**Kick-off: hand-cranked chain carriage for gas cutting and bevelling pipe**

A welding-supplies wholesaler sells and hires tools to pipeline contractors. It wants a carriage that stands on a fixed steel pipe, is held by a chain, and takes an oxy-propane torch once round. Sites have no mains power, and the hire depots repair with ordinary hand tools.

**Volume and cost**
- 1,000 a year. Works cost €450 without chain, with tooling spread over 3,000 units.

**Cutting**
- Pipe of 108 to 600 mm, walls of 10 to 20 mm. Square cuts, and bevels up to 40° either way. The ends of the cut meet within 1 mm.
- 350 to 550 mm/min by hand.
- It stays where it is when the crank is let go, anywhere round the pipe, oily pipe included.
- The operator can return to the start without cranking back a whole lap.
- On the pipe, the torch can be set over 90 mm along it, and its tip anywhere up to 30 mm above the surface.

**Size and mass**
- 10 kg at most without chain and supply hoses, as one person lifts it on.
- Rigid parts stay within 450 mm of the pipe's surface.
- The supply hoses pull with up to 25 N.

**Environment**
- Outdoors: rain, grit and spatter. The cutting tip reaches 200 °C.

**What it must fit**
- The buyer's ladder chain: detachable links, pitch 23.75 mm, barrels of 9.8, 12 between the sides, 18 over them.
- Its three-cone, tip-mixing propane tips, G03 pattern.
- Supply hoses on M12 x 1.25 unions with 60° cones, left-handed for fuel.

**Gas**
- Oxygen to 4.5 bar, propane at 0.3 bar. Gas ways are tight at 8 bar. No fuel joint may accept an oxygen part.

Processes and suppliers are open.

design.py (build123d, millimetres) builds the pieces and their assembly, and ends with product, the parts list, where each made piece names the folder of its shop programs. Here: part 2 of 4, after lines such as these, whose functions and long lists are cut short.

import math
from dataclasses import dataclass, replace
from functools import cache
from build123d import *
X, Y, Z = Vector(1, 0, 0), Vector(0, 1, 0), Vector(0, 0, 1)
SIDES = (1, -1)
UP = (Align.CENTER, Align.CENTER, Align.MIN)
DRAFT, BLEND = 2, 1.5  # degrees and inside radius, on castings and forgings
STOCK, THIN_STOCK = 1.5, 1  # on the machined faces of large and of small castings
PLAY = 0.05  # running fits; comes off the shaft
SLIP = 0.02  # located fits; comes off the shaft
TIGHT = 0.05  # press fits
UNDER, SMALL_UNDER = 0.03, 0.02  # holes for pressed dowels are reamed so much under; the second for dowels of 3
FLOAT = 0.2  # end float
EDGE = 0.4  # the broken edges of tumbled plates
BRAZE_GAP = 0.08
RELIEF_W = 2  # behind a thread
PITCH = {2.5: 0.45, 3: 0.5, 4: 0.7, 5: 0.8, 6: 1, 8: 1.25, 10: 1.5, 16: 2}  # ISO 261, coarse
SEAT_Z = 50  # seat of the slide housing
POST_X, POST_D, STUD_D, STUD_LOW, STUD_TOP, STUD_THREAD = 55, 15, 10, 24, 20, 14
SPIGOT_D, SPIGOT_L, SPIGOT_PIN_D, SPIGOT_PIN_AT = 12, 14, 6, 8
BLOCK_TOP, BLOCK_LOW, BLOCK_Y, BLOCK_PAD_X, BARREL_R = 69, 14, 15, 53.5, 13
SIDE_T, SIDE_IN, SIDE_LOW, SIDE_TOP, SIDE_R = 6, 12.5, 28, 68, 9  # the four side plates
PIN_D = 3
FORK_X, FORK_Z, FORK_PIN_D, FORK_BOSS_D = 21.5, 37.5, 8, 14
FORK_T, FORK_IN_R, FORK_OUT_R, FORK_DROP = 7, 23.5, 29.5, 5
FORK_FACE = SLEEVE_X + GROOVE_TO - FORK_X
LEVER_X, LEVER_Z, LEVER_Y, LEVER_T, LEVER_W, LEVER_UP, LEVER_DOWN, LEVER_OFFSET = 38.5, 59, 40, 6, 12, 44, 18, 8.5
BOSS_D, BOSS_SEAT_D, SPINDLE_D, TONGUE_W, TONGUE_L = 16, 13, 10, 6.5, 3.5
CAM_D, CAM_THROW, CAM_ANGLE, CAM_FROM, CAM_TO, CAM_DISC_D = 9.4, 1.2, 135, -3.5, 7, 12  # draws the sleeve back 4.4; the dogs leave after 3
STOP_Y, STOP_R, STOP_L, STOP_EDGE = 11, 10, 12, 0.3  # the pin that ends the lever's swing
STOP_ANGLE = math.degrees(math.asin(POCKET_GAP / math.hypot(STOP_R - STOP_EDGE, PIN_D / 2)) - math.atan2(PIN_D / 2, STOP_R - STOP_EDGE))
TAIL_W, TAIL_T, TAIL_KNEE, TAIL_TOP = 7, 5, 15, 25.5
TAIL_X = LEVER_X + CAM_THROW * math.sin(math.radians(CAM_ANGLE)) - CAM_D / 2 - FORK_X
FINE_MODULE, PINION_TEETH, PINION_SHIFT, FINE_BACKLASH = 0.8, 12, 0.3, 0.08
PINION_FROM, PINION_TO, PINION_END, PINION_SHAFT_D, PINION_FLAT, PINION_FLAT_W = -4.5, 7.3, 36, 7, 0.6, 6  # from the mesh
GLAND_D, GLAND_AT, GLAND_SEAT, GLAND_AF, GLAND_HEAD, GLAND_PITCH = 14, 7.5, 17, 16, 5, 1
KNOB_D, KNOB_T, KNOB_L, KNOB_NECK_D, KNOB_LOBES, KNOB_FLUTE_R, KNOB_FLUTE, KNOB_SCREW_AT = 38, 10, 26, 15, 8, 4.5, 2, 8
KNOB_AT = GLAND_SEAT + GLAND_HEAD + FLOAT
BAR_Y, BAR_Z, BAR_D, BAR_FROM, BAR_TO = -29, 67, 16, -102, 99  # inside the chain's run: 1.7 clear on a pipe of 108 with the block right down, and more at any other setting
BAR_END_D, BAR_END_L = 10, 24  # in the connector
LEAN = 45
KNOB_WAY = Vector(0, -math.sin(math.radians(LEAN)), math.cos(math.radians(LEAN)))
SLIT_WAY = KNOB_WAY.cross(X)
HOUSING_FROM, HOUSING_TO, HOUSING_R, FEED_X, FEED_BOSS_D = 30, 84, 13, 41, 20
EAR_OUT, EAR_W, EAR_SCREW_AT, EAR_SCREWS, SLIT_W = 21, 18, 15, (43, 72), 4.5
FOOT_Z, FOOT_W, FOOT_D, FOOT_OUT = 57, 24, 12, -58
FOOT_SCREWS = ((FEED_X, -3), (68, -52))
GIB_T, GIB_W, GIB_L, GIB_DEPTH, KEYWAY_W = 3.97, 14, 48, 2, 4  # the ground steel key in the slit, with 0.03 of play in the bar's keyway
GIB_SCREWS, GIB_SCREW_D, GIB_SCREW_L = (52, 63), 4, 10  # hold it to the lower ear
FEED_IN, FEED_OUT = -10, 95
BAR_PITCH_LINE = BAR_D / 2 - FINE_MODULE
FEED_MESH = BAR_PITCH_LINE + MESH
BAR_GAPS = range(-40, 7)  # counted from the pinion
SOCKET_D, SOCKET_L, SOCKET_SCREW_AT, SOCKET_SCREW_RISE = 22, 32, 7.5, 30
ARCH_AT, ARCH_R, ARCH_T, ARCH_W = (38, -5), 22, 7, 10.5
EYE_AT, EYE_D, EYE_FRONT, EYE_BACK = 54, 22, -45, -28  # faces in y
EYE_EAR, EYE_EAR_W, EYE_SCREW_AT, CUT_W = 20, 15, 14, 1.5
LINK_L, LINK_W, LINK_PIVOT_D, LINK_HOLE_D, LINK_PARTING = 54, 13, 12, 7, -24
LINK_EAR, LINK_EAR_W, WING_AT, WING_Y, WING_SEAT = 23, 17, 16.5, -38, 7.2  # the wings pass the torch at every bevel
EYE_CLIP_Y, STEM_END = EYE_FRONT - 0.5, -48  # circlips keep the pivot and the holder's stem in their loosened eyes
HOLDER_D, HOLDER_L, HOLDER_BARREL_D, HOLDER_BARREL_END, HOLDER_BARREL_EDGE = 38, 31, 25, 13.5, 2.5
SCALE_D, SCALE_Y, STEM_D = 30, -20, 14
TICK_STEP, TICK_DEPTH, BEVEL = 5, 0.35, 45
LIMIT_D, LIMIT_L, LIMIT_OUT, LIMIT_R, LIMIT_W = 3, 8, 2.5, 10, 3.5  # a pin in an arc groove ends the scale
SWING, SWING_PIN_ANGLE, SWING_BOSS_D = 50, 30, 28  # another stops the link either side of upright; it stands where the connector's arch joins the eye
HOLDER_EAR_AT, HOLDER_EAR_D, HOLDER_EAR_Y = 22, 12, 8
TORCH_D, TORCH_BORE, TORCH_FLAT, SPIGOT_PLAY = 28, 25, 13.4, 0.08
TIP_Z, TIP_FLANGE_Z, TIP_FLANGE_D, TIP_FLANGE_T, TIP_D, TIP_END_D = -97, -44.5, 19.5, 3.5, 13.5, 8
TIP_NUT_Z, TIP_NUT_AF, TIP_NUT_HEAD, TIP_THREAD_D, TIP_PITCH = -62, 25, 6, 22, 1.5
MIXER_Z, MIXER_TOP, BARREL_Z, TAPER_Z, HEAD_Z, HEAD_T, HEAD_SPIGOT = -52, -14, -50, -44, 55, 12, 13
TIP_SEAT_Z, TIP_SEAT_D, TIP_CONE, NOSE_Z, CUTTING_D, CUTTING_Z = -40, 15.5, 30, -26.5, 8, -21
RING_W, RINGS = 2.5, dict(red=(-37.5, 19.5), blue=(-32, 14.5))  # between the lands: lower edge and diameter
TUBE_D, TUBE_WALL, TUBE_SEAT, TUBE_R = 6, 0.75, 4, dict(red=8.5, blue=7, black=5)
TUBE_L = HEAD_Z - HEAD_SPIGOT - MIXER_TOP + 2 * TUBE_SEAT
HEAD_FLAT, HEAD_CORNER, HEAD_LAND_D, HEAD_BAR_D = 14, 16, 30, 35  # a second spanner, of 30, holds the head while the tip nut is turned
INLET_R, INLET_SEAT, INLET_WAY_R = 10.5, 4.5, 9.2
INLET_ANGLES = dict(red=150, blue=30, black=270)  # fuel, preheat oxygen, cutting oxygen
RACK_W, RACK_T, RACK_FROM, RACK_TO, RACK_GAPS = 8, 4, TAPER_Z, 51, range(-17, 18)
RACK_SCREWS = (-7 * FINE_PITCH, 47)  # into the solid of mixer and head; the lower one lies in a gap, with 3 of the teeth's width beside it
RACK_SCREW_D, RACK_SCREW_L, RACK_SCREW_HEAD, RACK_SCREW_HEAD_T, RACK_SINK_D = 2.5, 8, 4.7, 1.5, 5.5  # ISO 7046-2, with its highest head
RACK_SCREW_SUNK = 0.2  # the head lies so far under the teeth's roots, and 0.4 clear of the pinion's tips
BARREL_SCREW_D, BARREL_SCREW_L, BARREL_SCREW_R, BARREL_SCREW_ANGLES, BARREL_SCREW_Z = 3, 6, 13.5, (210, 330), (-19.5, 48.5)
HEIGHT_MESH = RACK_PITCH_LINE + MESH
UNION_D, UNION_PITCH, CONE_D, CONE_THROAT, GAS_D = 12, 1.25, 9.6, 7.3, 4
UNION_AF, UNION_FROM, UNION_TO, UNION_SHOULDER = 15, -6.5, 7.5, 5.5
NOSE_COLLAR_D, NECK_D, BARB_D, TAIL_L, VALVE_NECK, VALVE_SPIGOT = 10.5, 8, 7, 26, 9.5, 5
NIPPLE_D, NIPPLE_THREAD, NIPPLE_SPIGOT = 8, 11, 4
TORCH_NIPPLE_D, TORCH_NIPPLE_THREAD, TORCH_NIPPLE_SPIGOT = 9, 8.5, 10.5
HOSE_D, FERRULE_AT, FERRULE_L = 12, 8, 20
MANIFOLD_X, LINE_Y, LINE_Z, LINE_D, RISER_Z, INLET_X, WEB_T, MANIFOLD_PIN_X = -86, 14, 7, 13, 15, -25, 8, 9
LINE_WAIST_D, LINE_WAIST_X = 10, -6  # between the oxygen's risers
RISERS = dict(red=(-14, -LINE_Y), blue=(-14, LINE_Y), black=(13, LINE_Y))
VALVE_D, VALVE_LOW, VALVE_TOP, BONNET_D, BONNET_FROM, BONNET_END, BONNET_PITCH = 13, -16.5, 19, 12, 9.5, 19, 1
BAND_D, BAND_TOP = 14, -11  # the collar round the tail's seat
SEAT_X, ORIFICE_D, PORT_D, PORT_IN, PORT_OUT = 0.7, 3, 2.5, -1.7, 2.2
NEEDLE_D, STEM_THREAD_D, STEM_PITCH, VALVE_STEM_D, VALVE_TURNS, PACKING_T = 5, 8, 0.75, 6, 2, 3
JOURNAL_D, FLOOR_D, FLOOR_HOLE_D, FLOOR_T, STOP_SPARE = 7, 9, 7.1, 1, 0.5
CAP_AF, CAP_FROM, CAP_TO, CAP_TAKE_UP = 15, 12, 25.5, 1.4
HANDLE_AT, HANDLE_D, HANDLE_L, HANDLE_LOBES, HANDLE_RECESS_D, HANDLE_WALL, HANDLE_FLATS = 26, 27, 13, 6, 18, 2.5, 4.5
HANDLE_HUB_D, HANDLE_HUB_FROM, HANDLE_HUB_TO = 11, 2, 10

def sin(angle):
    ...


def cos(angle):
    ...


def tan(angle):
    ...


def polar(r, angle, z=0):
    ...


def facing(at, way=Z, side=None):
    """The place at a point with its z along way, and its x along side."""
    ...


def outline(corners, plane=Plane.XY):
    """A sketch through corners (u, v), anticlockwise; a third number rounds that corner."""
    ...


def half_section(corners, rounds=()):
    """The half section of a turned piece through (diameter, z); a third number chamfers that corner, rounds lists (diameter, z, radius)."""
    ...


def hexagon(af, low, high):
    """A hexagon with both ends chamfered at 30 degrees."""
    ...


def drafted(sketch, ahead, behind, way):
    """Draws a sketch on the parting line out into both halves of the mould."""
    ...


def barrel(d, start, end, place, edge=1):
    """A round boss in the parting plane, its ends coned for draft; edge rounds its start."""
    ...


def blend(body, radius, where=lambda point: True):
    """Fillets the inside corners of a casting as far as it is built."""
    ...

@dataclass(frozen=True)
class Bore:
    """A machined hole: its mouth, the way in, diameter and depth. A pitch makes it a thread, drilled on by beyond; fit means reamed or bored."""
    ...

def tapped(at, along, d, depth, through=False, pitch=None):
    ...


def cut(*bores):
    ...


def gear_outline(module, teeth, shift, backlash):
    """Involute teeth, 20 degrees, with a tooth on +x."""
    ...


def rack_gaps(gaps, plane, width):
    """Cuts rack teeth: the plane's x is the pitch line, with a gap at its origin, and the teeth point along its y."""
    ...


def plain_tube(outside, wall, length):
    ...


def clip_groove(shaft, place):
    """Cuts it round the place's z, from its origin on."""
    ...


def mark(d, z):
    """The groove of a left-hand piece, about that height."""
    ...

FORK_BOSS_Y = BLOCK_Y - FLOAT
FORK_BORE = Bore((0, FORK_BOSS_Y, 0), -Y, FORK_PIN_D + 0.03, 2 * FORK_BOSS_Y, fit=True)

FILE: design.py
def fork_casting():
    """A yoke in the sleeve's groove, and a tail that the cam pushes."""
    middle, arm = (FORK_IN_R + FORK_OUT_R) / 2, FORK_OUT_R - FORK_IN_R
    with BuildPart() as fork:
        with BuildSketch(Plane.YZ.offset(FORK_FACE - FORK_T)):
            with Locations((0, -FORK_Z)):
                Circle(FORK_OUT_R)
                Rectangle(2 * FORK_BOSS_D, FORK_Z - 3, align=(Align.CENTER, Align.MIN))
                Circle(FORK_IN_R, mode=Mode.SUBTRACT)
                Rectangle(4 * FORK_OUT_R, 2 * FORK_OUT_R, align=(Align.CENTER, Align.MAX), mode=Mode.SUBTRACT)
            with Locations(*((s * middle, -FORK_Z - FORK_DROP / 2) for s in SIDES)):
                Rectangle(arm, FORK_DROP)
            with Locations(*((s * middle, -FORK_Z - FORK_DROP) for s in SIDES)):
                Circle(arm / 2)
        extrude(amount=FORK_T)
        Cylinder(FORK_BOSS_D / 2, 2 * FORK_BOSS_Y, rotation=(90, 0, 0))
        back = TAIL_X - TAIL_T
        extrude(outline([(5, 1), (TAIL_X, TAIL_KNEE - 1.5, 4), (TAIL_X, TAIL_TOP, 1), (back, TAIL_TOP, 1), (back, TAIL_KNEE + 1, 3), (0, 5)], Plane.XZ), TAIL_W / 2, both=True)
    return fork.part


def make_fork():
    with BuildPart() as fork:
        add(fork_casting())
        cut(FORK_BORE)
    return fork.part


SPINDLE_END = LEVER_Y + TONGUE_L - 0.1
CAM_AT = polar(CAM_THROW, CAM_ANGLE)
SPINDLE_TAP = tapped((0, 0, SPINDLE_END), -Z, 4, 11)
SPINDLE_STOP = Bore(polar(CAM_DISC_D / 2, 180 - STOP_ANGLE, STOP_Y), -polar(1, 180 - STOP_ANGLE), PIN_D - SMALL_UNDER, CAM_DISC_D, fit=True)


def spindle_blank():
    d = SPINDLE_D - 2 * PLAY  # the boss closes a little when it is pressed in
    with BuildPart() as blank:
        revolve(half_section([(0, CAM_FROM), (CAM_DISC_D, CAM_FROM), (CAM_DISC_D, BLOCK_Y - FLOAT), (d, BLOCK_Y - FLOAT), (d, SPINDLE_END, 0.4), (0, SPINDLE_END)]), Axis.Z)
    return blank.part


def make_cam_spindle():
    with BuildPart() as spindle:
        add(spindle_blank())
        with BuildSketch(Plane.XY.offset(CAM_FROM)):
            Circle(CAM_DISC_D)
            with Locations(CAM_AT):
                Circle(CAM_D / 2, mode=Mode.SUBTRACT)
        extrude(amount=CAM_TO - CAM_FROM, mode=Mode.SUBTRACT)
        with Locations(*((s * (TONGUE_W - PLAY + SPINDLE_D) / 2, 0, LEVER_Y) for s in SIDES)):
            Box(SPINDLE_D, 2 * SPINDLE_D, TONGUE_L, align=UP, mode=Mode.SUBTRACT)
        cut(SPINDLE_TAP, SPINDLE_STOP)
    return spindle.part


BOSS_L = LEVER_Y - FLOAT - BLOCK_Y


def make_lever_boss():
    seat = BOSS_SEAT_D + TIGHT
    with BuildPart() as boss:
        revolve(half_section([(SPINDLE_D, 0, 0.3), (seat, 0, 0.4), (seat, SIDE_T), (BOSS_D, SIDE_T), (BOSS_D, BOSS_L, 0.6), (SPINDLE_D, BOSS_L, 0.3)]), Axis.Z)
    return boss.part


LEVER_HOLE = Bore((0, 0, LEVER_T), -Z, 4.5, LEVER_T, lead=2.25)  # for ISO 10642 M4


def lever_blank():
    """Seen from outside, the pivot at the origin."""
    left, right, ear = LEVER_OFFSET - LEVER_W / 2, LEVER_OFFSET + LEVER_W / 2, 6.5
    return outline([(right, -LEVER_DOWN, 5.5), (right, LEVER_UP, 5.8), (left, LEVER_UP, 5.8), (left, ear, 1.5), (-ear - 5, ear, 6.3), (left + 1, -LEVER_DOWN, 5.5)])


def make_clutch_lever():
    with BuildPart() as lever:
        extrude(lever_blank(), LEVER_T)
        chamfer(lever.edges().group_by(Axis.Z)[-1], EDGE)
        Box(4 * LEVER_W, TONGUE_W, TONGUE_L, align=UP, mode=Mode.SUBTRACT)  # takes the spindle's tongue
        cut(LEVER_HOLE)
    return lever.part


# ---------------------------------------------------------------- pinion, gland and knob; z from the mesh toward the knob

KNOB_BORE = Bore((0, 0, 0), Z, PINION_SHAFT_D, PINION_END - KNOB_AT + 2, lead=0.4, fit=True)
KNOB_TAP = tapped((-KNOB_NECK_D / 2, 0, KNOB_SCREW_AT), X, 4, KNOB_NECK_D / 2 - 2, through=True)
PINION_TIP_D = FINE_MODULE * (PINION_TEETH + 2 + 2 * PINION_SHIFT)


def pinion_seat(at, way):
    """The tapped seat of the gland and the room for the pinion, whose teeth mesh at that point."""
    mouth = Vector(at) + way * GLAND_SEAT
    return [tapped(mouth, -way, GLAND_D, GLAND_SEAT - GLAND_AT + GLAND_PITCH, pitch=GLAND_PITCH), Bore(mouth, -way, 12, GLAND_SEAT - PINION_FROM + FLOAT)]


def pinion_blank():
    shaft = PINION_SHAFT_D - PLAY
    with BuildPart() as blank:
        revolve(half_section([(0, PINION_FROM), (PINION_TIP_D, PINION_FROM), (PINION_TIP_D, PINION_TO), (shaft, PINION_TO), (shaft, PINION_END, 0.5), (0, PINION_END)]), Axis.Z)
    return blank.part


def make_pinion():
    shaft = PINION_SHAFT_D - PLAY
    with BuildPart() as pinion:
        revolve(half_section([(0, PINION_TO), (shaft, PINION_TO), (shaft, PINION_END, 0.5), (0, PINION_END)]), Axis.Z)
        extrude(Pos(0, 0, PINION_FROM) * gear_outline(FINE_MODULE, PINION_TEETH, PINION_SHIFT, FINE_BACKLASH), PINION_TO - PINION_FROM, dir=Z)
        with Locations((PINION_FLAT - PINION_SHAFT_D / 2, 0, KNOB_AT + KNOB_SCREW_AT)):
            Box(2, PINION_SHAFT_D, PINION_FLAT_W, align=(Align.MAX, Align.CENTER, Align.CENTER), mode=Mode.SUBTRACT)  # flat for the set screw
    return pinion.part


def relief(d, pitch, z, way):
    """Corners of the run-out groove of a thread, in the order of rising z; the shoulder is at z, and the thread lies that way from it."""
    corners = [(d - 1.5 * pitch, z), (d - 1.5 * pitch, z + way * RELIEF_W), (d, z + way * RELIEF_W)]
    return corners[::way]


def make_pinion_gland():
    with BuildPart() as gland:
        revolve(half_section([(0, GLAND_AT), (GLAND_D, GLAND_AT, 0.8), *relief(GLAND_D, GLAND_PITCH, GLAND_SEAT, -1), (0, GLAND_SEAT)]), Axis.Z)
        add(hexagon(GLAND_AF, GLAND_SEAT, GLAND_SEAT + GLAND_HEAD))
        cut(Bore((0, 0, GLAND_AT), Z, PINION_SHAFT_D, GLAND_SEAT + GLAND_HEAD - GLAND_AT, lead=0.4, fit=True))
    return gland.part


KNOB_FLUTES = [polar(KNOB_D / 2 - KNOB_FLUTE + KNOB_FLUTE_R, (k + 0.5) * 360 / KNOB_LOBES) for k in range(KNOB_LOBES)]


def knob_blank():
    back = KNOB_L - KNOB_T
    with BuildPart() as blank:
        revolve(half_section([(0, 0), (KNOB_NECK_D, 0, 0.5), (KNOB_NECK_D, back), (KNOB_D, back, 1), (KNOB_D, KNOB_L - 1), (KNOB_D - 12, KNOB_L), (0, KNOB_L)],
                             rounds=[(KNOB_NECK_D, back, 2), (KNOB_D, KNOB_L - 1, 1.5)]), Axis.Z)
        cut(KNOB_BORE)
    return blank.part


def make_knob():
    with BuildPart() as knob:
        add(knob_blank())
        with Locations(*KNOB_FLUTES):
            Cylinder(KNOB_FLUTE_R, KNOB_L, align=UP, mode=Mode.SUBTRACT)
        cut(KNOB_TAP)
    return knob.part


# ---------------------------------------------------------------- cross slide; origin on the bar's axis at the pinion


def leaning(x, slit, knob):
    """A point of the housing: so far along the bar, toward the slit and toward the knob."""
    return X * (x - FEED_X) + SLIT_WAY * slit + KNOB_WAY * knob


HOUSING_BORE = Bore(leaning(HOUSING_TO, 0, 0), -X, BAR_D, HOUSING_TO - HOUSING_FROM, lead=0.6, fit=True)
HOUSING_PINION = pinion_seat(leaning(FEED_X, -FEED_MESH, 0), KNOB_WAY)
HOUSING_FACE = Bore(leaning(FEED_X, -FEED_MESH, GLAND_SEAT + 3), -KNOB_WAY, FEED_BOSS_D + 1, 3)
EAR_FACE = EAR_W / 2 - 1
HOUSING_SPOTS = [Bore(leaning(x, EAR_SCREW_AT, EAR_FACE + 5), -KNOB_WAY, 9.5, 5) for x in EAR_SCREWS]
HOUSING_CLEAR = [Bore(leaning(x, EAR_SCREW_AT, EAR_FACE), -KNOB_WAY, 5.5, EAR_FACE) for x in EAR_SCREWS]
HOUSING_TAPS = [tapped(leaning(x, EAR_SCREW_AT, -GIB_T / 2), -KNOB_WAY, 5, (EAR_W - GIB_T) / 2, through=True) for x in EAR_SCREWS]
SLIT_MIDDLE = (SLIT_W - GIB_T) / 2  # the gib lies on the lower ear, and the upper one has room to close
GIB_SPOTS = [Bore(leaning(x, EAR_SCREW_AT, -EAR_FACE - 5), KNOB_WAY, 10.2, 5) for x in GIB_SCREWS]
GIB_CLEAR = [Bore(leaning(x, EAR_SCREW_AT, -EAR_FACE), KNOB_WAY, 4.5, EAR_FACE - GIB_T / 2, lead=2.25) for x in GIB_SCREWS]  # for ISO 10642 M4
FOOT_FACE = FOOT_Z - 1
FOOT_SPOTS = [Bore((x - FEED_X, y - BAR_Y, FOOT_Z + 3 - BAR_Z), -Z, 9.5, FOOT_Z + 3 - FOOT_FACE) for x, y in FOOT_SCREWS]
FOOT_HOLES = [Bore((x - FEED_X, y - BAR_Y, FOOT_FACE - BAR_Z), -Z, 5.5, FOOT_FACE - SEAT_Z) for x, y in FOOT_SCREWS]
GIB_MIDDLE = (HOUSING_FROM + HOUSING_TO) / 2


@cache
def housing_casting(stock=0):
    """A barrel with clamp ears, on a foot, and the pinion's boss on the parting line."""
    sole, step = SEAT_Z - BAR_Z - stock - 0.5, FOOT_Z - BAR_Z
    with BuildPart() as housing:
        with BuildSketch(Plane.YZ) as across:
            Circle(HOUSING_R + 0.5)
            with Locations(Rot(0, 0, 90 - LEAN) * Pos(EAR_OUT / 2, 0)):
                RectangleRounded(EAR_OUT, EAR_W, 2.5)
            add(outline([(FOOT_OUT - BAR_Y, sole), (FOOT_W / 2, sole), (FOOT_W / 2, 0), (-FOOT_W / 2, 0), (-FOOT_W / 2, step, 2), (FOOT_OUT - BAR_Y, step, 2.5)]))
        for end in (HOUSING_TO + stock, HOUSING_FROM - stock):
            face = across.sketch.face()
            extrude(face if face.normal_at().X * (end - FEED_X) > 0 else -face, abs(end - FEED_X), taper=DRAFT / 2)
        toe = FOOT_SCREWS[0][1] - BAR_Y
        drafted(outline([(0, sole + 0.4), (toe, sole + 0.4), (toe, step - 0.4), (0, step - 0.4)], Plane.YZ), FOOT_D / 2 - 0.5, FOOT_D / 2 - 0.5, X)
        barrel(FOOT_D, sole + 0.2, step, facing((0, toe, 0), Z, Y))
        barrel(FEED_BOSS_D, -1, GLAND_SEAT + stock, facing(leaning(FEED_X, -FEED_MESH, 0), KNOB_WAY, SLIT_WAY))
        blend(housing, BLEND, lambda point: abs(point.X) > FEED_BOSS_D / 2 + 2)
    return housing.part


def make_slide_housing():
    with BuildPart() as housing:
        add(housing_casting(STOCK))
        with Locations((HOUSING_FROM - FEED_X, 0, SEAT_Z - BAR_Z)):
            Box(HOUSING_TO - HOUSING_FROM, 100, 60, align=(Align.MIN, Align.CENTER, Align.MIN), mode=Mode.INTERSECT)
        with Locations(facing(leaning(GIB_MIDDLE, EAR_OUT, SLIT_MIDDLE), KNOB_WAY, X)):
            Box(2 * GIB_L, 2 * EAR_OUT, SLIT_W, mode=Mode.SUBTRACT)
        cut(HOUSING_FACE, HOUSING_BORE, *HOUSING_PINION, *HOUSING_SPOTS, *HOUSING_CLEAR, *HOUSING_TAPS, *GIB_SPOTS, *GIB_CLEAR, *FOOT_SPOTS, *FOOT_HOLES)
    return housing.part


GIB_IN = BAR_D / 2 - GIB_DEPTH + 0.3
GIB_HOLES = [Bore((x - GIB_MIDDLE, EAR_SCREW_AT, GIB_T), -Z, 5.5, GIB_T) for x in EAR_SCREWS]
GIB_TAPS = [tapped((x - GIB_MIDDLE, EAR_SCREW_AT, GIB_T), -Z, GIB_SCREW_D, GIB_T, through=True) for x in GIB_SCREWS]


def make_gib():
    """Screwed to the housing's lower ear, it runs in the bar's keyway: the bar can't turn, and stops at both ends."""
    with BuildPart() as gib:
        with Locations((0, GIB_IN, 0)):
            Box(GIB_L, GIB_W, GIB_T, align=(Align.CENTER, Align.MIN, Align.MIN))
        cut(*GIB_HOLES, *GIB_TAPS)
    return gib.part


KEYWAY_OVER = math.sqrt((KEYWAY_W / 2) ** 2 - (GIB_T / 2) ** 2)
KEYWAY_FROM, KEYWAY_TO = GIB_MIDDLE - GIB_L / 2 - FEED_OUT + KEYWAY_OVER - FEED_X, GIB_MIDDLE + GIB_L / 2 - FEED_IN - KEYWAY_OVER - FEED_X


def bar_blank():
    d, end, start, shoulder = BAR_D - PLAY, BAR_END_D - SLIP, BAR_FROM - FEED_X, BAR_TO - FEED_X
    with BuildPart() as blank:
        revolve(half_section([(0, start), (d, start, 1), (d, shoulder, 0.4), (end, shoulder), (end, shoulder + BAR_END_L, 0.8), (0, shoulder + BAR_END_L)]), Axis.Z)
    return blank.part


def bar_keyway():
    with BuildSketch(Plane(origin=(BAR_D / 2 - GIB_DEPTH, 0, (KEYWAY_FROM + KEYWAY_TO) / 2), x_dir=Z, z_dir=X)) as slot:
        SlotCenterToCenter(KEYWAY_TO - KEYWAY_FROM, KEYWAY_W)
    return slot.sketch


def make_cross_bar():
    """Along z, with its keyway toward +x and its teeth toward -x."""
    with BuildPart() as bar:
        add(bar_blank())
        rack_gaps(BAR_GAPS, Plane(origin=(-BAR_PITCH_LINE, 0, 0), x_dir=Z, z_dir=-Y), BAR_D)
        extrude(bar_keyway(), GIB_DEPTH, mode=Mode.SUBTRACT)
    return bar.part


# ---------------------------------------------------------------- connector, link and torch holder

SOCKET_WAY = Vector(0, -cos(SOCKET_SCREW_RISE), sin(SOCKET_SCREW_RISE))
SOCKET_BORE = Bore((0, 0, 0), X, BAR_END_D, BAR_END_L + 2, lead=0.5, fit=True)
SOCKET_TAP = tapped(X * SOCKET_SCREW_AT + SOCKET_WAY * SOCKET_D / 2, -SOCKET_WAY, 6, SOCKET_D / 2 - 3.5, through=True)
EYE_BORE = Bore((EYE_AT, EYE_BACK - BAR_Y, 0), -Y, LINK_PIVOT_D, EYE_BACK - EYE_FRONT, lead=0.5, fit=True)
EYE_SCREW_Y, EYE_SEAT = (EYE_FRONT + EYE_BACK) / 2 - BAR_Y, EYE_EAR_W / 2 - 1


def clamp_holes(middle, way, seat, far, d, spot):
    """Spot face, clearance hole and thread of a screw across a slit; way points to its head."""
    middle = Vector(middle)
    return [Bore(middle + way * (seat + 5), -way, spot, 5), Bore(middle + way * seat, -way, d * 1.1, seat), tapped(middle - way * CUT_W / 2, -way, d, far - CUT_W / 2, through=True)]


EYE_CLAMP = clamp_holes((EYE_AT, EYE_SCREW_Y, -EYE_SCREW_AT), X, EYE_SEAT, EYE_EAR_W / 2, 5, 9.5)
SWING_LIMIT = Bore((EYE_AT - LIMIT_R * sin(SWING_PIN_ANGLE), EYE_BACK - BAR_Y, LIMIT_R * cos(SWING_PIN_ANGLE)), -Y, LIMIT_D - SMALL_UNDER, 7, fit=True)


@cache
def connector_casting(stock=0):
    """A socket for the bar, an arch, and a slit eye for the link; it parts on the bar's axis."""
    with BuildPart() as connector:
        with BuildPart():
            revolve(Rot(0, 90, 0) * half_section([(0, -stock - 0.4), (SOCKET_D, -stock), (SOCKET_D, SOCKET_L - 0.5), (0, SOCKET_L)], rounds=[(SOCKET_D, SOCKET_L - 0.5, 1)]), Axis.X)
        with BuildSketch(Plane.XZ, mode=Mode.PRIVATE) as arch:
            with Locations(ARCH_AT):
                Circle(ARCH_R)
                Circle(ARCH_R - ARCH_T, mode=Mode.SUBTRACT)
            with Locations((ARCH_AT[0], 3)):
                Rectangle(2 * ARCH_R, ARCH_R, align=(Align.CENTER, Align.MIN), mode=Mode.INTERSECT)
        behind = EYE_BACK - BAR_Y - 0.5  # the link swings past it
        drafted(arch.sketch, behind, ARCH_W - behind, Y)
        with BuildSketch(Plane.XZ, mode=Mode.PRIVATE) as eye:
            with Locations((EYE_AT, 0)):
                Circle(EYE_D / 2)
            with Locations((EYE_AT, -EYE_EAR / 2)):
                RectangleRounded(EYE_EAR_W, EYE_EAR, 2.5)
        drafted(eye.sketch, EYE_BACK - BAR_Y + stock, BAR_Y - EYE_FRONT, Y)
        blend(connector, 1)
    return connector.part


def make_connector():
    with BuildPart() as connector:
        add(connector_casting(THIN_STOCK))
        with Locations((-5, 0, 0)):
            Box(10, 2 * SOCKET_D, 2 * SOCKET_D, mode=Mode.SUBTRACT)
        with Locations((EYE_AT, EYE_BACK - BAR_Y + 2, 0)):
            Box(EYE_D + 2, 4, 3 * EYE_EAR, mode=Mode.SUBTRACT)
        with Locations((EYE_AT, 0, -EYE_EAR)):
            Box(CUT_W, 2 * EYE_EAR, 2 * EYE_EAR, mode=Mode.SUBTRACT)
        cut(SOCKET_BORE, SOCKET_TAP, EYE_BORE, SWING_LIMIT, *EYE_CLAMP)
    return connector.part


LINK_FRONT, LINK_BACK = EYE_BACK + FLOAT, SCALE_Y - FLOAT
EYE_CLIP = facing((0, EYE_CLIP_Y, 0), -Y, X)
LINK_BORE = Bore((0, LINK_BACK, LINK_L), -Y, STEM_D, LINK_BACK - EYE_FRONT, lead=0.5, fit=True)
LINK_HOLE = Bore((0, LINK_BACK, 0), -Y, LINK_HOLE_D, LINK_BACK - STEM_END)
LINK_CLAMP = clamp_holes((WING_AT, WING_Y, LINK_L), Z, WING_SEAT, LINK_EAR_W / 2, 6, 12)


@cache
def link_casting(stock=0):
    """A pivot below, and above a slit eye with a pointer for the bevel scale."""
    parting = Plane.XZ.offset(-LINK_PARTING)
    back = LINK_BACK - LINK_PARTING + stock
    with BuildPart() as link:
        with BuildSketch(parting, mode=Mode.PRIVATE) as shank:
            with Locations((0, LINK_L / 2)):
                Rectangle(LINK_W, LINK_L)
        drafted(shank.sketch, back - stock - 0.5, LINK_PARTING - LINK_FRONT - 0.5, Y)
        for centre, d, ahead, behind in ((0, SWING_BOSS_D, back, LINK_PARTING - LINK_FRONT + stock), (0, LINK_PIVOT_D + 2 * stock + 1.4, 1, LINK_PARTING - STEM_END), (LINK_L, EYE_D + 1, back, LINK_PARTING - EYE_FRONT)):
            with BuildSketch(parting, mode=Mode.PRIVATE) as boss:
                with Locations((0, centre)):
                    Circle(d / 2)
            drafted(boss.sketch, ahead, behind, Y)
        ear = LINK_EAR_W / 2
        drafted(outline([(0, LINK_L - ear), (LINK_EAR, LINK_L - ear, 2.5), (LINK_EAR, LINK_L + ear, 2.5), (0, LINK_L + ear)], parting), back - stock - 0.5, LINK_PARTING - EYE_FRONT, Y)
        drafted(outline([(3, LINK_L + EYE_D / 2 - 1), (0, LINK_L + EYE_D / 2 + 3, 0.6), (-3, LINK_L + EYE_D / 2 - 1)], parting), back - stock - 0.5, 1.5, Y)
        blend(link, BLEND)
    return link.part


LIMIT_ARC, LIMIT_DEPTH = BEVEL - math.degrees((LIMIT_W - LIMIT_D) / 2 / LIMIT_R), LIMIT_OUT + 0.3
LIMIT_FLOOR = Plane((0, LINK_BACK - LIMIT_DEPTH, LINK_L), x_dir=X, z_dir=-Y)


def limit_groove():
    with BuildSketch(LIMIT_FLOOR) as groove:
        SlotArc(Edge.make_circle(LIMIT_R, start_angle=-90 - LIMIT_ARC, end_angle=-90 + LIMIT_ARC), LIMIT_W)
    return groove.sketch


SWING_ARC, SWING_MIDDLE = SWING - math.degrees((LIMIT_W - LIMIT_D) / 2 / LIMIT_R), 90 + SWING_PIN_ANGLE
SWING_FLOOR = Plane((0, LINK_FRONT + LIMIT_DEPTH, 0), x_dir=X, z_dir=-Y)


def swing_groove():
    """Round the pivot, for the pin in the connector."""
    with BuildSketch(SWING_FLOOR) as groove:
        SlotArc(Edge.make_circle(LIMIT_R, start_angle=SWING_MIDDLE - SWING_ARC, end_angle=SWING_MIDDLE + SWING_ARC), LIMIT_W)
    return groove.sketch


def make_link():
    with BuildPart() as link:
        add(link_casting(THIN_STOCK))
        with Locations((0, LINK_BACK + 2, 0)):
            Box(4 * LINK_EAR, 4, 4 * LINK_L, mode=Mode.SUBTRACT)
        with BuildSketch(Plane.XZ.offset(-LINK_FRONT)):
            Circle(SWING_BOSS_D / 2 + 3)
            Circle((LINK_PIVOT_D - PLAY) / 2, mode=Mode.SUBTRACT)
        extrude(amount=LINK_FRONT - STEM_END, mode=Mode.SUBTRACT)
        clip_groove(LINK_PIVOT_D, EYE_CLIP)
        with Locations((LINK_EAR, LINK_PARTING, LINK_L)):
            Box(2 * LINK_EAR, 3 * EYE_D, CUT_W, mode=Mode.SUBTRACT)
        extrude(limit_groove(), LIMIT_DEPTH, dir=Y, mode=Mode.SUBTRACT)
        extrude(swing_groove(), LIMIT_DEPTH, dir=-Y, mode=Mode.SUBTRACT)
        cut(LINK_BORE, LINK_HOLE, *LINK_CLAMP)
    return link.part


HOLDER_BORE = Bore((0, 0, HOLDER_L / 2), -Z, TORCH_D, HOLDER_L, lead=0.5, fit=True)
HOLDER_FACE = Bore((-GLAND_SEAT - 3, HEIGHT_MESH, 0), X, HOLDER_BARREL_D + 1, 3)
HOLDER_LIMIT = Bore((0, SCALE_Y, -LIMIT_R), Y, LIMIT_D - SMALL_UNDER, 1 - SCALE_Y - TORCH_D / 2, fit=True)
HOLDER_PINION = pinion_seat((0, HEIGHT_MESH, 0), -X)
HOLDER_CLAMP = clamp_holes((HOLDER_EAR_AT, 0, 0), Y, HOLDER_EAR_Y - 1, HOLDER_EAR_Y + 0.5, 5, 9.5)
RACK_SLOT_W, RACK_SLOT_R = RACK_W + 0.2, TORCH_FLAT + RACK_T + 0.3
TICKS = [(angle, EYE_D / 2 + (1 if angle % 15 == 0 else 2)) for angle in range(-BEVEL, BEVEL + 1, TICK_STEP)]


@cache
def holder_casting(stock=0):
    """A ring for the torch with a barrel for the pinion, clamp ears, and the stem with its scale disc."""
    half, slope = HOLDER_L / 2, HOLDER_L * tan(DRAFT)
    with BuildPart() as holder:
        revolve(half_section([(0, -half), (HOLDER_D - slope, -half), (HOLDER_D, 0), (HOLDER_D - slope, half), (0, half)], rounds=[(HOLDER_D - slope, s * half, 1.2) for s in SIDES]), Axis.Z)
        barrel(HOLDER_BARREL_D, -HOLDER_BARREL_END, GLAND_SEAT + stock, facing((0, HEIGHT_MESH, 0), -X, Z), HOLDER_BARREL_EDGE)
        blend(holder, BLEND)
        barrel(SCALE_D - 0.4, 0, -SCALE_Y + stock, facing((0, 0, 0), -Y, Z))
        blend(holder, BLEND, lambda point: point.Y < 0)
        barrel(STEM_D + 2 * stock, 0, -STEM_END + stock, facing((0, 0, 0), -Y, Z))
        barrel(HOLDER_EAR_D, -HOLDER_EAR_Y, HOLDER_EAR_Y, facing((HOLDER_EAR_AT, 0, 0), Y, Z))
        with BuildSketch(mode=Mode.PRIVATE) as web:
            with Locations((HOLDER_EAR_AT / 2, 0)):
                Rectangle(HOLDER_EAR_AT, 2 * HOLDER_EAR_Y - 2)
        drafted(web.sketch, HOLDER_EAR_D / 2 - 0.3, HOLDER_EAR_D / 2 - 0.3, Z)
    return holder.part


def make_torch_holder():
    with BuildPart() as holder:
        add(holder_casting(THIN_STOCK))
        revolve(facing((0, 0, 0), -Y) * half_section([(STEM_D - PLAY, -SCALE_Y), (SCALE_D + 2, -SCALE_Y), (SCALE_D + 2, 3 - STEM_END), (0, 3 - STEM_END), (0, -STEM_END), (STEM_D - PLAY, -STEM_END)]), Axis.Y, mode=Mode.SUBTRACT)
        clip_groove(STEM_D, EYE_CLIP)
        cut(HOLDER_FACE, HOLDER_BORE, HOLDER_LIMIT, *HOLDER_PINION, *HOLDER_CLAMP)
        Box(RACK_SLOT_W, RACK_SLOT_R, 2 * HOLDER_L, align=(Align.CENTER, Align.MIN, Align.CENTER), mode=Mode.SUBTRACT)
        Box(2 * HOLDER_EAR_AT, CUT_W, 2 * HOLDER_L, align=(Align.MIN, Align.CENTER, Align.CENTER), mode=Mode.SUBTRACT)
        wide = TICK_DEPTH * tan(30)
        for angle, start in TICKS:
            tick = outline([(-wide, SCALE_Y), (wide, SCALE_Y), (0, SCALE_Y + TICK_DEPTH)], Plane.XY.offset(start))
            extrude(Rot(0, angle, 0) * tick, SCALE_D / 2 + 1 - start, dir=Vector(sin(angle), 0, cos(angle)), mode=Mode.SUBTRACT)
    return holder.part


# ---------------------------------------------------------------- torch

SPIGOT_FIT = TORCH_BORE - SPIGOT_PLAY
HEAD_TOP, HEAD_LOW = HEAD_Z + HEAD_T, HEAD_Z - HEAD_SPIGOT
TUBES = {gas: polar(TUBE_R[gas], angle) for gas, angle in INLET_ANGLES.items()}
HEAD_INLETS = [b for a in INLET_ANGLES.values() for b in (Bore(polar(INLET_R, a, HEAD_TOP), -Z, TORCH_NIPPLE_D, INLET_SEAT), Bore(polar(INLET_WAY_R, a, HEAD_TOP), -Z, 6, 9.5))]
HEAD_OUTLETS = [b for at in TUBES.values() for b in (Bore(at + Z * HEAD_LOW, Z, TUBE_D + 0.1, TUBE_SEAT), Bore(at + Z * HEAD_LOW, Z, 5, HEAD_SPIGOT + 6))]
MIXER_SEATS = [Bore(at + Z * MIXER_TOP, -Z, TUBE_D + 0.1, TUBE_SEAT) for at in TUBES.values()]
# Radius, diameter and end of each gas's own drilling: fuel to the lower ring, preheat oxygen to the upper, cutting oxygen to the middle
WAYS = dict(red=(9.5, 2.5, RINGS["red"][0] + 1), blue=(TUBE_R["blue"], 2.5, RINGS["blue"][0] + 1), black=(TUBE_R["black"], 4, CUTTING_Z - 4))
MIXER_WAYS = [Bore(polar(r, INLET_ANGLES[gas], MIXER_TOP - TUBE_SEAT), -Z, d, MIXER_TOP - TUBE_SEAT - end) for gas, (r, d, end) in WAYS.items()]
MIXER_THREAD = Bore((0, 0, MIXER_Z), Z, TIP_THREAD_D, 9.5, TIP_PITCH, TIP_SEAT_Z - MIXER_Z - 9.5)
MIXER_TAP, HEAD_TAP = (tapped((0, SPIGOT_FIT / 2, z), -Y, RACK_SCREW_D, 6) for z in RACK_SCREWS)
MIXER_BARREL_TAPS, HEAD_BARREL_TAPS = ([replace(tapped(polar(SPIGOT_FIT / 2, a, z), -polar(1, a), BARREL_SCREW_D, 5.8), lead=1) for a in BARREL_SCREW_ANGLES] for z in BARREL_SCREW_Z)
RACK_CLEAR_D = RACK_SCREW_D + 0.2

BARREL_HOLES = [Bore((0, TORCH_FLAT, z), -Y, RACK_CLEAR_D, 1.5) for z in RACK_SCREWS]
BARREL_SINK = (2.24 * BARREL_SCREW_D - 3.4) / 2 + TORCH_D / 2 - BARREL_SCREW_R  # for ISO 10642 M3
BARREL_SINKS = [Bore(polar(TORCH_D / 2, a, z), -polar(1, a), 3.4, 2.5, lead=BARREL_SINK) for z in BARREL_SCREW_Z for a in BARREL_SCREW_ANGLES]
BARREL_VENT = Bore((0, -TORCH_D / 2, MIXER_TOP + 5), Y, 2, 2)  # no leak can gather inside, and the last test shows it here
RACK_SCREW_TOP = RACK_T - 2.25 * FINE_MODULE - RACK_SCREW_SUNK
RACK_SEAT_D = RACK_SCREW_HEAD + 0.2  # where the cone leaves the floor of the head's room
RACK_LAND = RACK_SCREW_TOP - RACK_SCREW_HEAD_T + (RACK_SEAT_D - RACK_SCREW_D) / 2
RACK_HOLES = [b for z in RACK_SCREWS for b in (Bore((0, RACK_T, z), -Y, RACK_SINK_D, RACK_T - RACK_LAND), Bore((0, RACK_LAND, z), -Y, RACK_CLEAR_D, RACK_LAND, lead=(RACK_SEAT_D - RACK_CLEAR_D) / 2))]


def tip_cone(z, stock=0):
    """A corner on the tip's seat."""
    return TIP_SEAT_D - 2 * stock - 2 * (z - TIP_SEAT_Z) * tan(TIP_CONE / 2), z


def make_torch_barrel():
    """Slides over the brazed core from below, and is screwed to it cold."""
    d = TORCH_D - PLAY
    with BuildPart() as tube:
        revolve(half_section([(TORCH_BORE, BARREL_Z), (TORCH_BORE + 1, BARREL_Z), (d, TAPER_Z), (d, HEAD_Z), (TORCH_BORE, HEAD_Z, 0.3)]), Axis.Z)
        with Locations((0, TORCH_FLAT, BARREL_Z)):
            Box(TORCH_D, 2, HEAD_Z - BARREL_Z, align=(Align.CENTER, Align.MIN, Align.MIN), mode=Mode.SUBTRACT)
        cut(*BARREL_HOLES, *BARREL_SINKS, BARREL_VENT)
    return tube.part


def head_outline():
    with BuildSketch() as plan:
        RegularPolygon(HEAD_FLAT, 3, major_radius=False, rotation=30)
        RegularPolygon(HEAD_CORNER, 3, major_radius=False, rotation=90, mode=Mode.INTERSECT)
        fillet(plan.vertices(), 2)
    return plan.sketch


def head_blank():
    cone_top = HEAD_Z + (HEAD_BAR_D - HEAD_LAND_D) / 2
    with BuildPart() as blank:
        revolve(half_section([(0, HEAD_LOW), (SPIGOT_FIT, HEAD_LOW, 0.3), (SPIGOT_FIT, HEAD_Z), (HEAD_LAND_D, HEAD_Z), (HEAD_BAR_D, cone_top), (HEAD_BAR_D, HEAD_TOP), (0, HEAD_TOP)]), Axis.Z)
    return blank.part


def make_torch_head():
    with BuildPart() as head:
        add(head_blank())
        extrude(head_outline(), HEAD_TOP, dir=Z, mode=Mode.INTERSECT)
        cut(*HEAD_INLETS, *HEAD_OUTLETS, HEAD_TAP, *HEAD_BARREL_TAPS)
    return head.part


def make_gas_tube():
    return plain_tube(TUBE_D, TUBE_WALL, TUBE_L)


def mixer_blank(stock=0):
    """The stock lies on the tip's seat."""
    core, cone_end = MIXER_THREAD.core, TIP_SEAT_Z + (TIP_SEAT_D - 2 * stock - CUTTING_D) / 2 / tan(TIP_CONE / 2)
    with BuildPart() as blank:
        revolve(half_section([(core, MIXER_Z), (SPIGOT_FIT, MIXER_Z, 0.5), (SPIGOT_FIT, MIXER_TOP, 0.3), (0, MIXER_TOP), (0, CUTTING_Z), (CUTTING_D, CUTTING_Z), tip_cone(cone_end, stock),
                              tip_cone(TIP_SEAT_Z, stock), (core, TIP_SEAT_Z)]), Axis.Z)
    return blank.part


def make_mixer():
    """Holds the mixing tip, and brings each gas to its own seat."""
    with BuildPart() as mixer:
        add(mixer_blank())
        cut(MIXER_THREAD, *(Bore((0, 0, z), Z, d, RING_W) for z, d in RINGS.values()), *MIXER_SEATS, *MIXER_WAYS, MIXER_TAP, *MIXER_BARREL_TAPS)
    return mixer.part


TIP_NUT_BORE = Bore((0, 0, TIP_FLANGE_Z), -Z, TIP_D + 0.5, TIP_FLANGE_Z - TIP_NUT_Z, lead=0.4)


def make_tip_nut():
    with BuildPart() as nut:
        top = TIP_NUT_Z + TIP_NUT_HEAD
        revolve(half_section([(0, top), *relief(TIP_THREAD_D, TIP_PITCH, top, 1), (TIP_THREAD_D, TIP_FLANGE_Z, 1), (0, TIP_FLANGE_Z)]), Axis.Z)
        add(hexagon(TIP_NUT_AF, TIP_NUT_Z, top))
        cut(TIP_NUT_BORE)
    return nut.part


def make_torch_rack():
    with BuildPart() as rack:
        with Locations((0, 0, RACK_FROM)):
            Box(RACK_W, RACK_T, RACK_TO - RACK_FROM, align=(Align.CENTER, Align.MIN, Align.MIN))
        rack_gaps(RACK_GAPS, Plane(origin=(0, RACK_T - FINE_MODULE, 0), x_dir=Z, z_dir=-X), 2 * RACK_W)
        cut(*RACK_HOLES)
    return rack.part


# ---------------------------------------------------------------- unions, manifold and valves

CONE_L = (CONE_D - CONE_THROAT) / 2 / tan(30)
UNION_THREAD = Bore((0, 0, UNION_FROM), Z, UNION_D, 8.5, UNION_PITCH, UNION_SHOULDER - UNION_FROM - 8.5)


def nipple(d, thread, spigot, left=False):
    end = -thread - spigot
    with BuildPart() as body:
        revolve(half_section([(GAS_D, end), (d - BRAZE_GAP, end, 0.4), (d - BRAZE_GAP, -thread), (UNION_D, -thread, 0.8), (UNION_D, 0, 0.8), (CONE_D, 0), (GAS_D, (GAS_D - CONE_D) / 2 / tan(30))]), Axis.Z)
        if left:
            mark(UNION_D, 1.4 - thread)
    return body.part


def make_nipple():
    return nipple(NIPPLE_D, NIPPLE_THREAD, NIPPLE_SPIGOT)


def make_torch_nipple():
    return nipple(TORCH_NIPPLE_D, TORCH_NIPPLE_THREAD, TORCH_NIPPLE_SPIGOT)


def make_fuel_inlet():
    """Left-handed, so that no oxygen hose or valve can be put on it."""
    return nipple(NIPPLE_D, NIPPLE_THREAD, NIPPLE_SPIGOT, left=True)


def make_fuel_nipple():
    return nipple(TORCH_NIPPLE_D, TORCH_NIPPLE_THREAD, TORCH_NIPPLE_SPIGOT, left=True)


def make_union_nut():
    with BuildPart() as nut:
        add(hexagon(UNION_AF, UNION_FROM, UNION_TO))
        cut(UNION_THREAD, Bore((0, 0, UNION_TO), -Z, NECK_D + 0.2, UNION_TO - UNION_SHOULDER))
    return nut.part


def make_fuel_nut():
    """Left-handed, with its corners notched as ISO 3253 asks."""
    with BuildPart() as nut:
        add(make_union_nut())
        mark(UNION_AF / cos(30), (UNION_FROM + UNION_TO) / 2)
    return nut.part


def cone_nose():
    """Corners of the nose that a union nut presses into its seat."""
    along = lambda d: (d - CONE_D) / 2 / tan(30)
    return [(GAS_D, along(CONE_THROAT + 0.3)), (CONE_THROAT + 0.3, along(CONE_THROAT + 0.3)), (NOSE_COLLAR_D, along(NOSE_COLLAR_D)), (NOSE_COLLAR_D, UNION_SHOULDER)]


def make_hose_tail():
    root = BARB_D - 0.8  # ridged for hose of 6 bore, ISO 3821
    ridges = [corner for z in (TAIL_L - 4 * k - 2 for k in (3, 2, 1)) for corner in ((BARB_D, z), (root, z), (root, z + 2), (BARB_D, z + 2))]
    with BuildPart() as tail:
        revolve(half_section([*cone_nose(), (NECK_D, UNION_SHOULDER), (NECK_D, FERRULE_AT), (BARB_D, FERRULE_AT), *ridges, (BARB_D, TAIL_L - 3), (BARB_D - 1.4, TAIL_L), (GAS_D, TAIL_L)]), Axis.Z)
    return tail.part


def make_valve_tail():
    end = VALVE_NECK + VALVE_SPIGOT
    with BuildPart() as tail:
        revolve(half_section([*cone_nose(), (NECK_D - BRAZE_GAP, UNION_SHOULDER), (NECK_D - BRAZE_GAP, end, 0.2), (GAS_D, end)]), Axis.Z)
    return tail.part


MANIFOLD_SCREW = Bore((0, 0, WEB_T), -Z, 8.5, WEB_T)
MANIFOLD_PIN = Bore((MANIFOLD_PIN_X, 0, WEB_T), -Z, PIN_D, WEB_T)
MANIFOLD_RISERS = [b for x, y in RISERS.values() for b in (Bore((x, y, RISER_Z), -Z, NIPPLE_D, NIPPLE_SPIGOT + 0.5), Bore((x, y, RISER_Z), -Z, 5, RISER_Z - LINE_Z + 1))]
MANIFOLD_LINES = [b for x, y in (RISERS["red"], RISERS["black"]) for b in (Bore((INLET_X, y, LINE_Z), X, NIPPLE_D, NIPPLE_SPIGOT + 0.5), Bore((INLET_X, y, LINE_Z), X, 5, x + 1 - INLET_X))]


@cache
def manifold_casting(stock=0):
    """The oxygen line with two risers and the fuel line with one, joined by a web."""
    with BuildPart() as manifold:
        fuel, oxygen = (facing((0, s * LINE_Y, LINE_Z), X, Y) for s in (-1, 1))
        barrel(LINE_D - 1, INLET_X - stock, RISERS["red"][0], fuel)
        barrel(LINE_D - 1, INLET_X - stock, LINE_WAIST_X, oxygen)
        barrel(LINE_WAIST_D, LINE_WAIST_X - 2, RISERS["black"][0], oxygen)
        for x, y in RISERS.values():
            r = LINE_D / 2
            with BuildSketch(Plane(origin=(x, y, LINE_Z), x_dir=X, z_dir=-Y), mode=Mode.PRIVATE) as riser:
                with BuildLine():
                    rise = RISER_Z - LINE_Z + stock
                    Polyline((r, 0), (r - rise * tan(DRAFT), rise), (0, rise), (0, -r))
                    RadiusArc((0, -r), (r, 0), -r)
                make_face()
            revolve(riser.sketch, Axis((x, y, 0), Z))
        with BuildSketch(Plane.XY.offset(LINE_Z), mode=Mode.PRIVATE) as web:
            add(outline([(-18, -LINE_Y + 3, 2), (-8, -LINE_Y + 3), (13, -7, 3), (13, LINE_Y - 3), (-18, LINE_Y - 3)]))
        drafted(web.sketch, WEB_T - LINE_Z + stock, LINE_Z + stock, Z)
    return manifold.part


MANIFOLD_SPOT = Bore((0, 0, WEB_T + 2), -Z, 14, 2)


def make_manifold():
    with BuildPart() as manifold:
        add(manifold_casting(THIN_STOCK))
        with Locations((INLET_X, 0, 0)):
            Box(80, 80, RISER_Z, align=(Align.MIN, Align.CENTER, Align.MIN), mode=Mode.INTERSECT)
        cut(MANIFOLD_SPOT, MANIFOLD_SCREW, Bore(Vector(MANIFOLD_PIN.at) + Z, -Z, PIN_D, WEB_T + 1), *MANIFOLD_RISERS, *MANIFOLD_LINES)
    return manifold.part


VALVE_OUTLET_FROM, OUTLET_DEPTH = 8.5, 5
VALVE_LIFT, VALVE_TAP_L = VALVE_TURNS * STEM_PITCH, 13.5
STEM_THREAD_TO = BONNET_END - FLOOR_T - STOP_SPARE - VALVE_LIFT
STEM_THREAD_FROM = STEM_THREAD_TO - 9
JOURNAL_TO = BONNET_END + PACKING_T + STOP_SPARE
VALVE_TAP = Bore((BONNET_END, 0, 0), -X, STEM_THREAD_D, VALVE_TAP_L, STEM_PITCH, BONNET_END - VALVE_TAP_L - SEAT_X)
VALVE_FLOOR = Bore((BONNET_END, 0, 0), -X, FLOOR_D, FLOOR_T)
VALVE_ORIFICE = Bore((SEAT_X, 0, 0), -X, ORIFICE_D, 4)
VALVE_INLET = [Bore((0, 0, VALVE_LOW), Z, NECK_D, VALVE_SPIGOT), Bore((0, 0, VALVE_LOW), Z, 6, VALVE_SPIGOT + 2)]
VALVE_PORTS = [Bore((PORT_IN, 0, VALVE_LOW + VALVE_SPIGOT + 2), Z, PORT_D, -VALVE_LOW - VALVE_SPIGOT - 2), Bore((PORT_OUT, 0, VALVE_TOP - OUTLET_DEPTH), -Z, PORT_D, VALVE_TOP - 7)]


@cache
def valve_forging(stock=0):
    with BuildPart() as body:
        barrel(VALVE_D, BAND_TOP - 2, VALVE_TOP - 2, facing((0, 0, 0), Z, X))
        barrel(BONNET_D + 2 * stock + 0.2, 0, BONNET_END + stock, facing((0, 0, 0), X, Z))
        with Locations(facing((0, 0, 0), X, Z)):
            Sphere(VALVE_D / 2 + 1.5)
        blend(body, BLEND)
        barrel(BAND_D, VALVE_LOW - stock, BAND_TOP, facing((0, 0, 0), Z, X))
        barrel(UNION_D + 2 * stock + 0.2, VALVE_OUTLET_FROM + 1, VALVE_TOP + stock, facing((0, 0, 0), Z, X))
    return body.part


def valve_outlet():
    """What the lathe takes off the top of the body."""
    return half_section([(VALVE_D + 3, VALVE_OUTLET_FROM), (VALVE_D + 3, VALVE_TOP + 3), (0, VALVE_TOP + 3), (0, VALVE_TOP - OUTLET_DEPTH), (CONE_THROAT, VALVE_TOP - OUTLET_DEPTH), (CONE_THROAT, VALVE_TOP - CONE_L),
                         (CONE_D, VALVE_TOP), (UNION_D, VALVE_TOP, 0.8), *relief(UNION_D, UNION_PITCH, VALVE_OUTLET_FROM, 1)[::-1]])


def valve_bonnet():
    return half_section([(VALVE_D + 3, BONNET_FROM), (VALVE_D + 3, BONNET_END + 3), (0, BONNET_END + 3), (0, BONNET_END), (BONNET_D, BONNET_END, 0.7), *relief(BONNET_D, BONNET_PITCH, BONNET_FROM, 1)[::-1]])


def make_valve_body():
    with BuildPart() as body:
        add(valve_forging(THIN_STOCK))
        revolve(valve_outlet(), Axis.Z, mode=Mode.SUBTRACT)
        revolve(Rot(0, 90, 0) * valve_bonnet(), Axis.X, mode=Mode.SUBTRACT)
        cut(Bore((0, 0, VALVE_LOW - 3), Z, BAND_D + 2, 3), VALVE_TAP, VALVE_FLOOR, VALVE_ORIFICE, *VALVE_INLET, *VALVE_PORTS)
    return body.part


def make_fuel_valve_body():
    """From the same forging, with a left-hand outlet."""
    with BuildPart() as body:
        add(make_valve_body())
        mark(BAND_D, (VALVE_LOW + BAND_TOP) / 2)
    return body.part


STEM_FLATS_AT, STEM_NUT_AT = HANDLE_AT + HANDLE_HUB_FROM, HANDLE_AT + HANDLE_HUB_TO
STEM_TOP, STEM_NUT_D = STEM_NUT_AT + 4, 4


def make_valve_stem():
    """Shut: its 60 degree needle bears on the edge of the orifice."""
    along = lambda d: SEAT_X + (d - ORIFICE_D) / 2 / tan(30)
    d, journal = VALVE_STEM_D - PLAY, JOURNAL_D - PLAY
    with BuildPart() as stem:
        revolve(half_section([(0, along(1)), (1, along(1)), (NEEDLE_D, along(NEEDLE_D)), (NEEDLE_D, STEM_THREAD_FROM), (STEM_THREAD_D, STEM_THREAD_FROM, 0.5), (STEM_THREAD_D, STEM_THREAD_TO - 0.5),
                              (journal, STEM_THREAD_TO), (journal, JOURNAL_TO, 0.15), (d, JOURNAL_TO), (d, STEM_NUT_AT - 2), (STEM_NUT_D, STEM_NUT_AT - 2), (STEM_NUT_D, STEM_TOP, 0.5), (0, STEM_TOP)]), Axis.Z)
        with Locations(*((0, s * (HANDLE_FLATS / 2 + 1), STEM_FLATS_AT) for s in SIDES)):
            Box(VALVE_STEM_D, 2, HANDLE_L, align=UP, mode=Mode.SUBTRACT)
    return stem.part


CAP_THREAD = Bore((0, 0, CAP_FROM), Z, BONNET_D, BONNET_END + CAP_TAKE_UP - CAP_FROM, BONNET_PITCH, PACKING_T - CAP_TAKE_UP)
CAP_GUIDE = Bore((0, 0, CAP_FROM), Z, JOURNAL_D + 0.2, JOURNAL_TO + VALVE_LIFT - CAP_FROM)
CAP_HOLE = Bore((0, 0, CAP_TO), -Z, VALVE_STEM_D + 0.2, CAP_TO - CAP_FROM)


def make_gland_washer():
    d = FLOOR_D - 2 * PLAY
    return plain_tube(d, (d - FLOOR_HOLE_D) / 2, FLOOR_T)


def make_packing_nut():
    with BuildPart() as nut:
        add(hexagon(CAP_AF, CAP_FROM, CAP_TO))
        cut(CAP_THREAD, CAP_GUIDE, CAP_HOLE)
    return nut.part


def handle_outline(inset=0):
    flute = HANDLE_D * 0.6
    with BuildSketch() as plan:
        Circle(HANDLE_D / 2 - inset)
        with PolarLocations(HANDLE_D / 2 - 2 + flute, HANDLE_LOBES):
            Circle(flute + inset, mode=Mode.SUBTRACT)
        fillet(plan.vertices(), 2 - inset)
    return plan.sketch


def handle_hollows():
    """What the core forms: the hollow back and the hole with two flats."""
    web = HANDLE_HUB_TO - HANDLE_WALL
    with BuildPart() as hollows:
        with BuildSketch(Plane.XY.offset(-1)) as back:
            RegularPolygon(HANDLE_RECESS_D / 2 + 0.4, HANDLE_LOBES, major_radius=False, rotation=30)
            fillet(back.vertices(), 1.5)
        extrude(amount=web + 1, taper=DRAFT)
        with Locations((0, 0, HANDLE_HUB_FROM)):
            Cone(HANDLE_HUB_D / 2 - 0.2, HANDLE_HUB_D / 2, web - HANDLE_HUB_FROM, align=UP, mode=Mode.SUBTRACT)
        with BuildSketch():
            Circle(VALVE_STEM_D / 2 + 0.15)
            Rectangle(2 * VALVE_STEM_D, HANDLE_FLATS + 0.3, mode=Mode.INTERSECT)
        extrude(amount=HANDLE_HUB_TO - 1.5, taper=0.6)
        Cone(2.25, 2.1, HANDLE_HUB_TO, align=UP)
    return hollows.part


def make_valve_knob():
    with BuildPart() as knob:
        loft([handle_outline(), Pos(0, 0, HANDLE_L) * handle_outline(HANDLE_L * tan(1))], ruled=True)
        with Locations((0, 0, HANDLE_HUB_TO)):
            Cone(HANDLE_RECESS_D / 2 - 0.5, HANDLE_RECESS_D / 2, HANDLE_L - HANDLE_HUB_TO, align=UP, mode=Mode.SUBTRACT)
        add(handle_hollows(), mode=Mode.SUBTRACT)
    return knob.part


# ---------------------------------------------------------------- bought parts


def socket(af, top, depth):
    with BuildSketch(Plane.XY.offset(top)) as key:
        RegularPolygon(af / 2, 6, major_radius=False)
    extrude(key.sketch, -depth, mode=Mode.SUBTRACT)


def shank(d, length):
    return [(0, -length), (d, -length, min(0.6, 0.12 * d))]


def cap_screw(d, length):
    head, key = {5: (8.5, 4), 6: (10, 5), 8: (13, 6)}[d]
    with BuildPart() as screw:
        revolve(half_section([*shank(d, length), (d, 0), (head, 0), (head, d, 0.1 * d), (0, d)]), Axis.Z)
        socket(key, d, 0.55 * d)
    return screw.part


def countersunk_screw(d, length):
    with BuildPart() as screw:
        revolve(half_section([*shank(d, length), (d, -0.62 * d), (2.24 * d, 0), (0, 0)]), Axis.Z)
        socket(0.63 * d, 0, 0.44 * d)
    return screw.part


def make_rack_screw():
    with BuildPart() as screw:
        rim = RACK_SCREW_HEAD_T - (RACK_SCREW_HEAD - RACK_SCREW_D) / 2
        revolve(half_section([*shank(RACK_SCREW_D, RACK_SCREW_L), (RACK_SCREW_D, -RACK_SCREW_HEAD_T), (RACK_SCREW_HEAD, -rim), (RACK_SCREW_HEAD, 0), (0, 0)]), Axis.Z)
        with PolarLocations(0, 2, angular_range=180):
            Box(2.6, 0.6, 1.8, mode=Mode.SUBTRACT)
    return screw.part


def set_screw(d, length):
    with BuildPart() as screw:
        revolve(half_section([*shank(d, length), (d, 0), (0, 0)]), Axis.Z)
        socket(d / 2, 0, 0.39 * length)
    return screw.part


def hexagon_nut(d, af, height):
    with BuildPart() as nut:
        add(hexagon(af, 0, height))
        Cylinder(d / 2, height, align=UP, mode=Mode.SUBTRACT)
    return nut.part


def make_cap_nut():
    with BuildPart() as nut:
        add(hexagon(16, 0, 8))
        revolve(half_section([(0, 8), (15.2, 8), (15.2, 20), (0, 20)], rounds=[(15.2, 20, 7.3)]), Axis.Z)
        Cylinder(STUD_D / 2, 12, align=UP, mode=Mode.SUBTRACT)
    return nut.part


def washer(inside, outside, thick):
    return plain_tube(outside, (outside - inside) / 2, thick)


def dowel(d, length):
    with BuildPart() as pin:
        revolve(half_section([(0, 0), (d, 0, d / 10), (d, length, d / 10), (0, length)]), Axis.Z)
    return pin.part


def make_screw_pin():
    """Tapped, so that it can be pulled from its blind hole."""
    with BuildPart() as pin:
        add(dowel(SPIGOT_PIN_D, 24))
        cut(Bore((0, 0, 0), Z, 4, 6, PITCH[4], 4))
    return pin.part


def spring_pin(length):
    with BuildPart() as pin:
        revolve(half_section([(PIN_D - 1.2, -length), (PIN_D - 0.6, -length), (PIN_D, 0.6 - length), (PIN_D, -0.6), (PIN_D - 0.6, 0), (PIN_D - 1.2, 0)]), Axis.Z)
        Box(0.36, PIN_D, 2 * length, align=(Align.CENTER, Align.MAX, Align.CENTER), mode=Mode.SUBTRACT)
    return pin.part


def e_clip(groove, outside, thick):
    with BuildPart() as clip:
        with BuildSketch():
            Circle(outside / 2)
            Circle(groove / 2, mode=Mode.SUBTRACT)
            Polygon((0, -0.42 * groove), (0.3 * groove, -0.42 * groove), (outside / 2, -0.55 * groove), (outside / 2, 0.55 * groove), (0.3 * groove, 0.42 * groove), (0, 0.42 * groove), align=None, mode=Mode.SUBTRACT)
        extrude(amount=thick)
    return clip.part
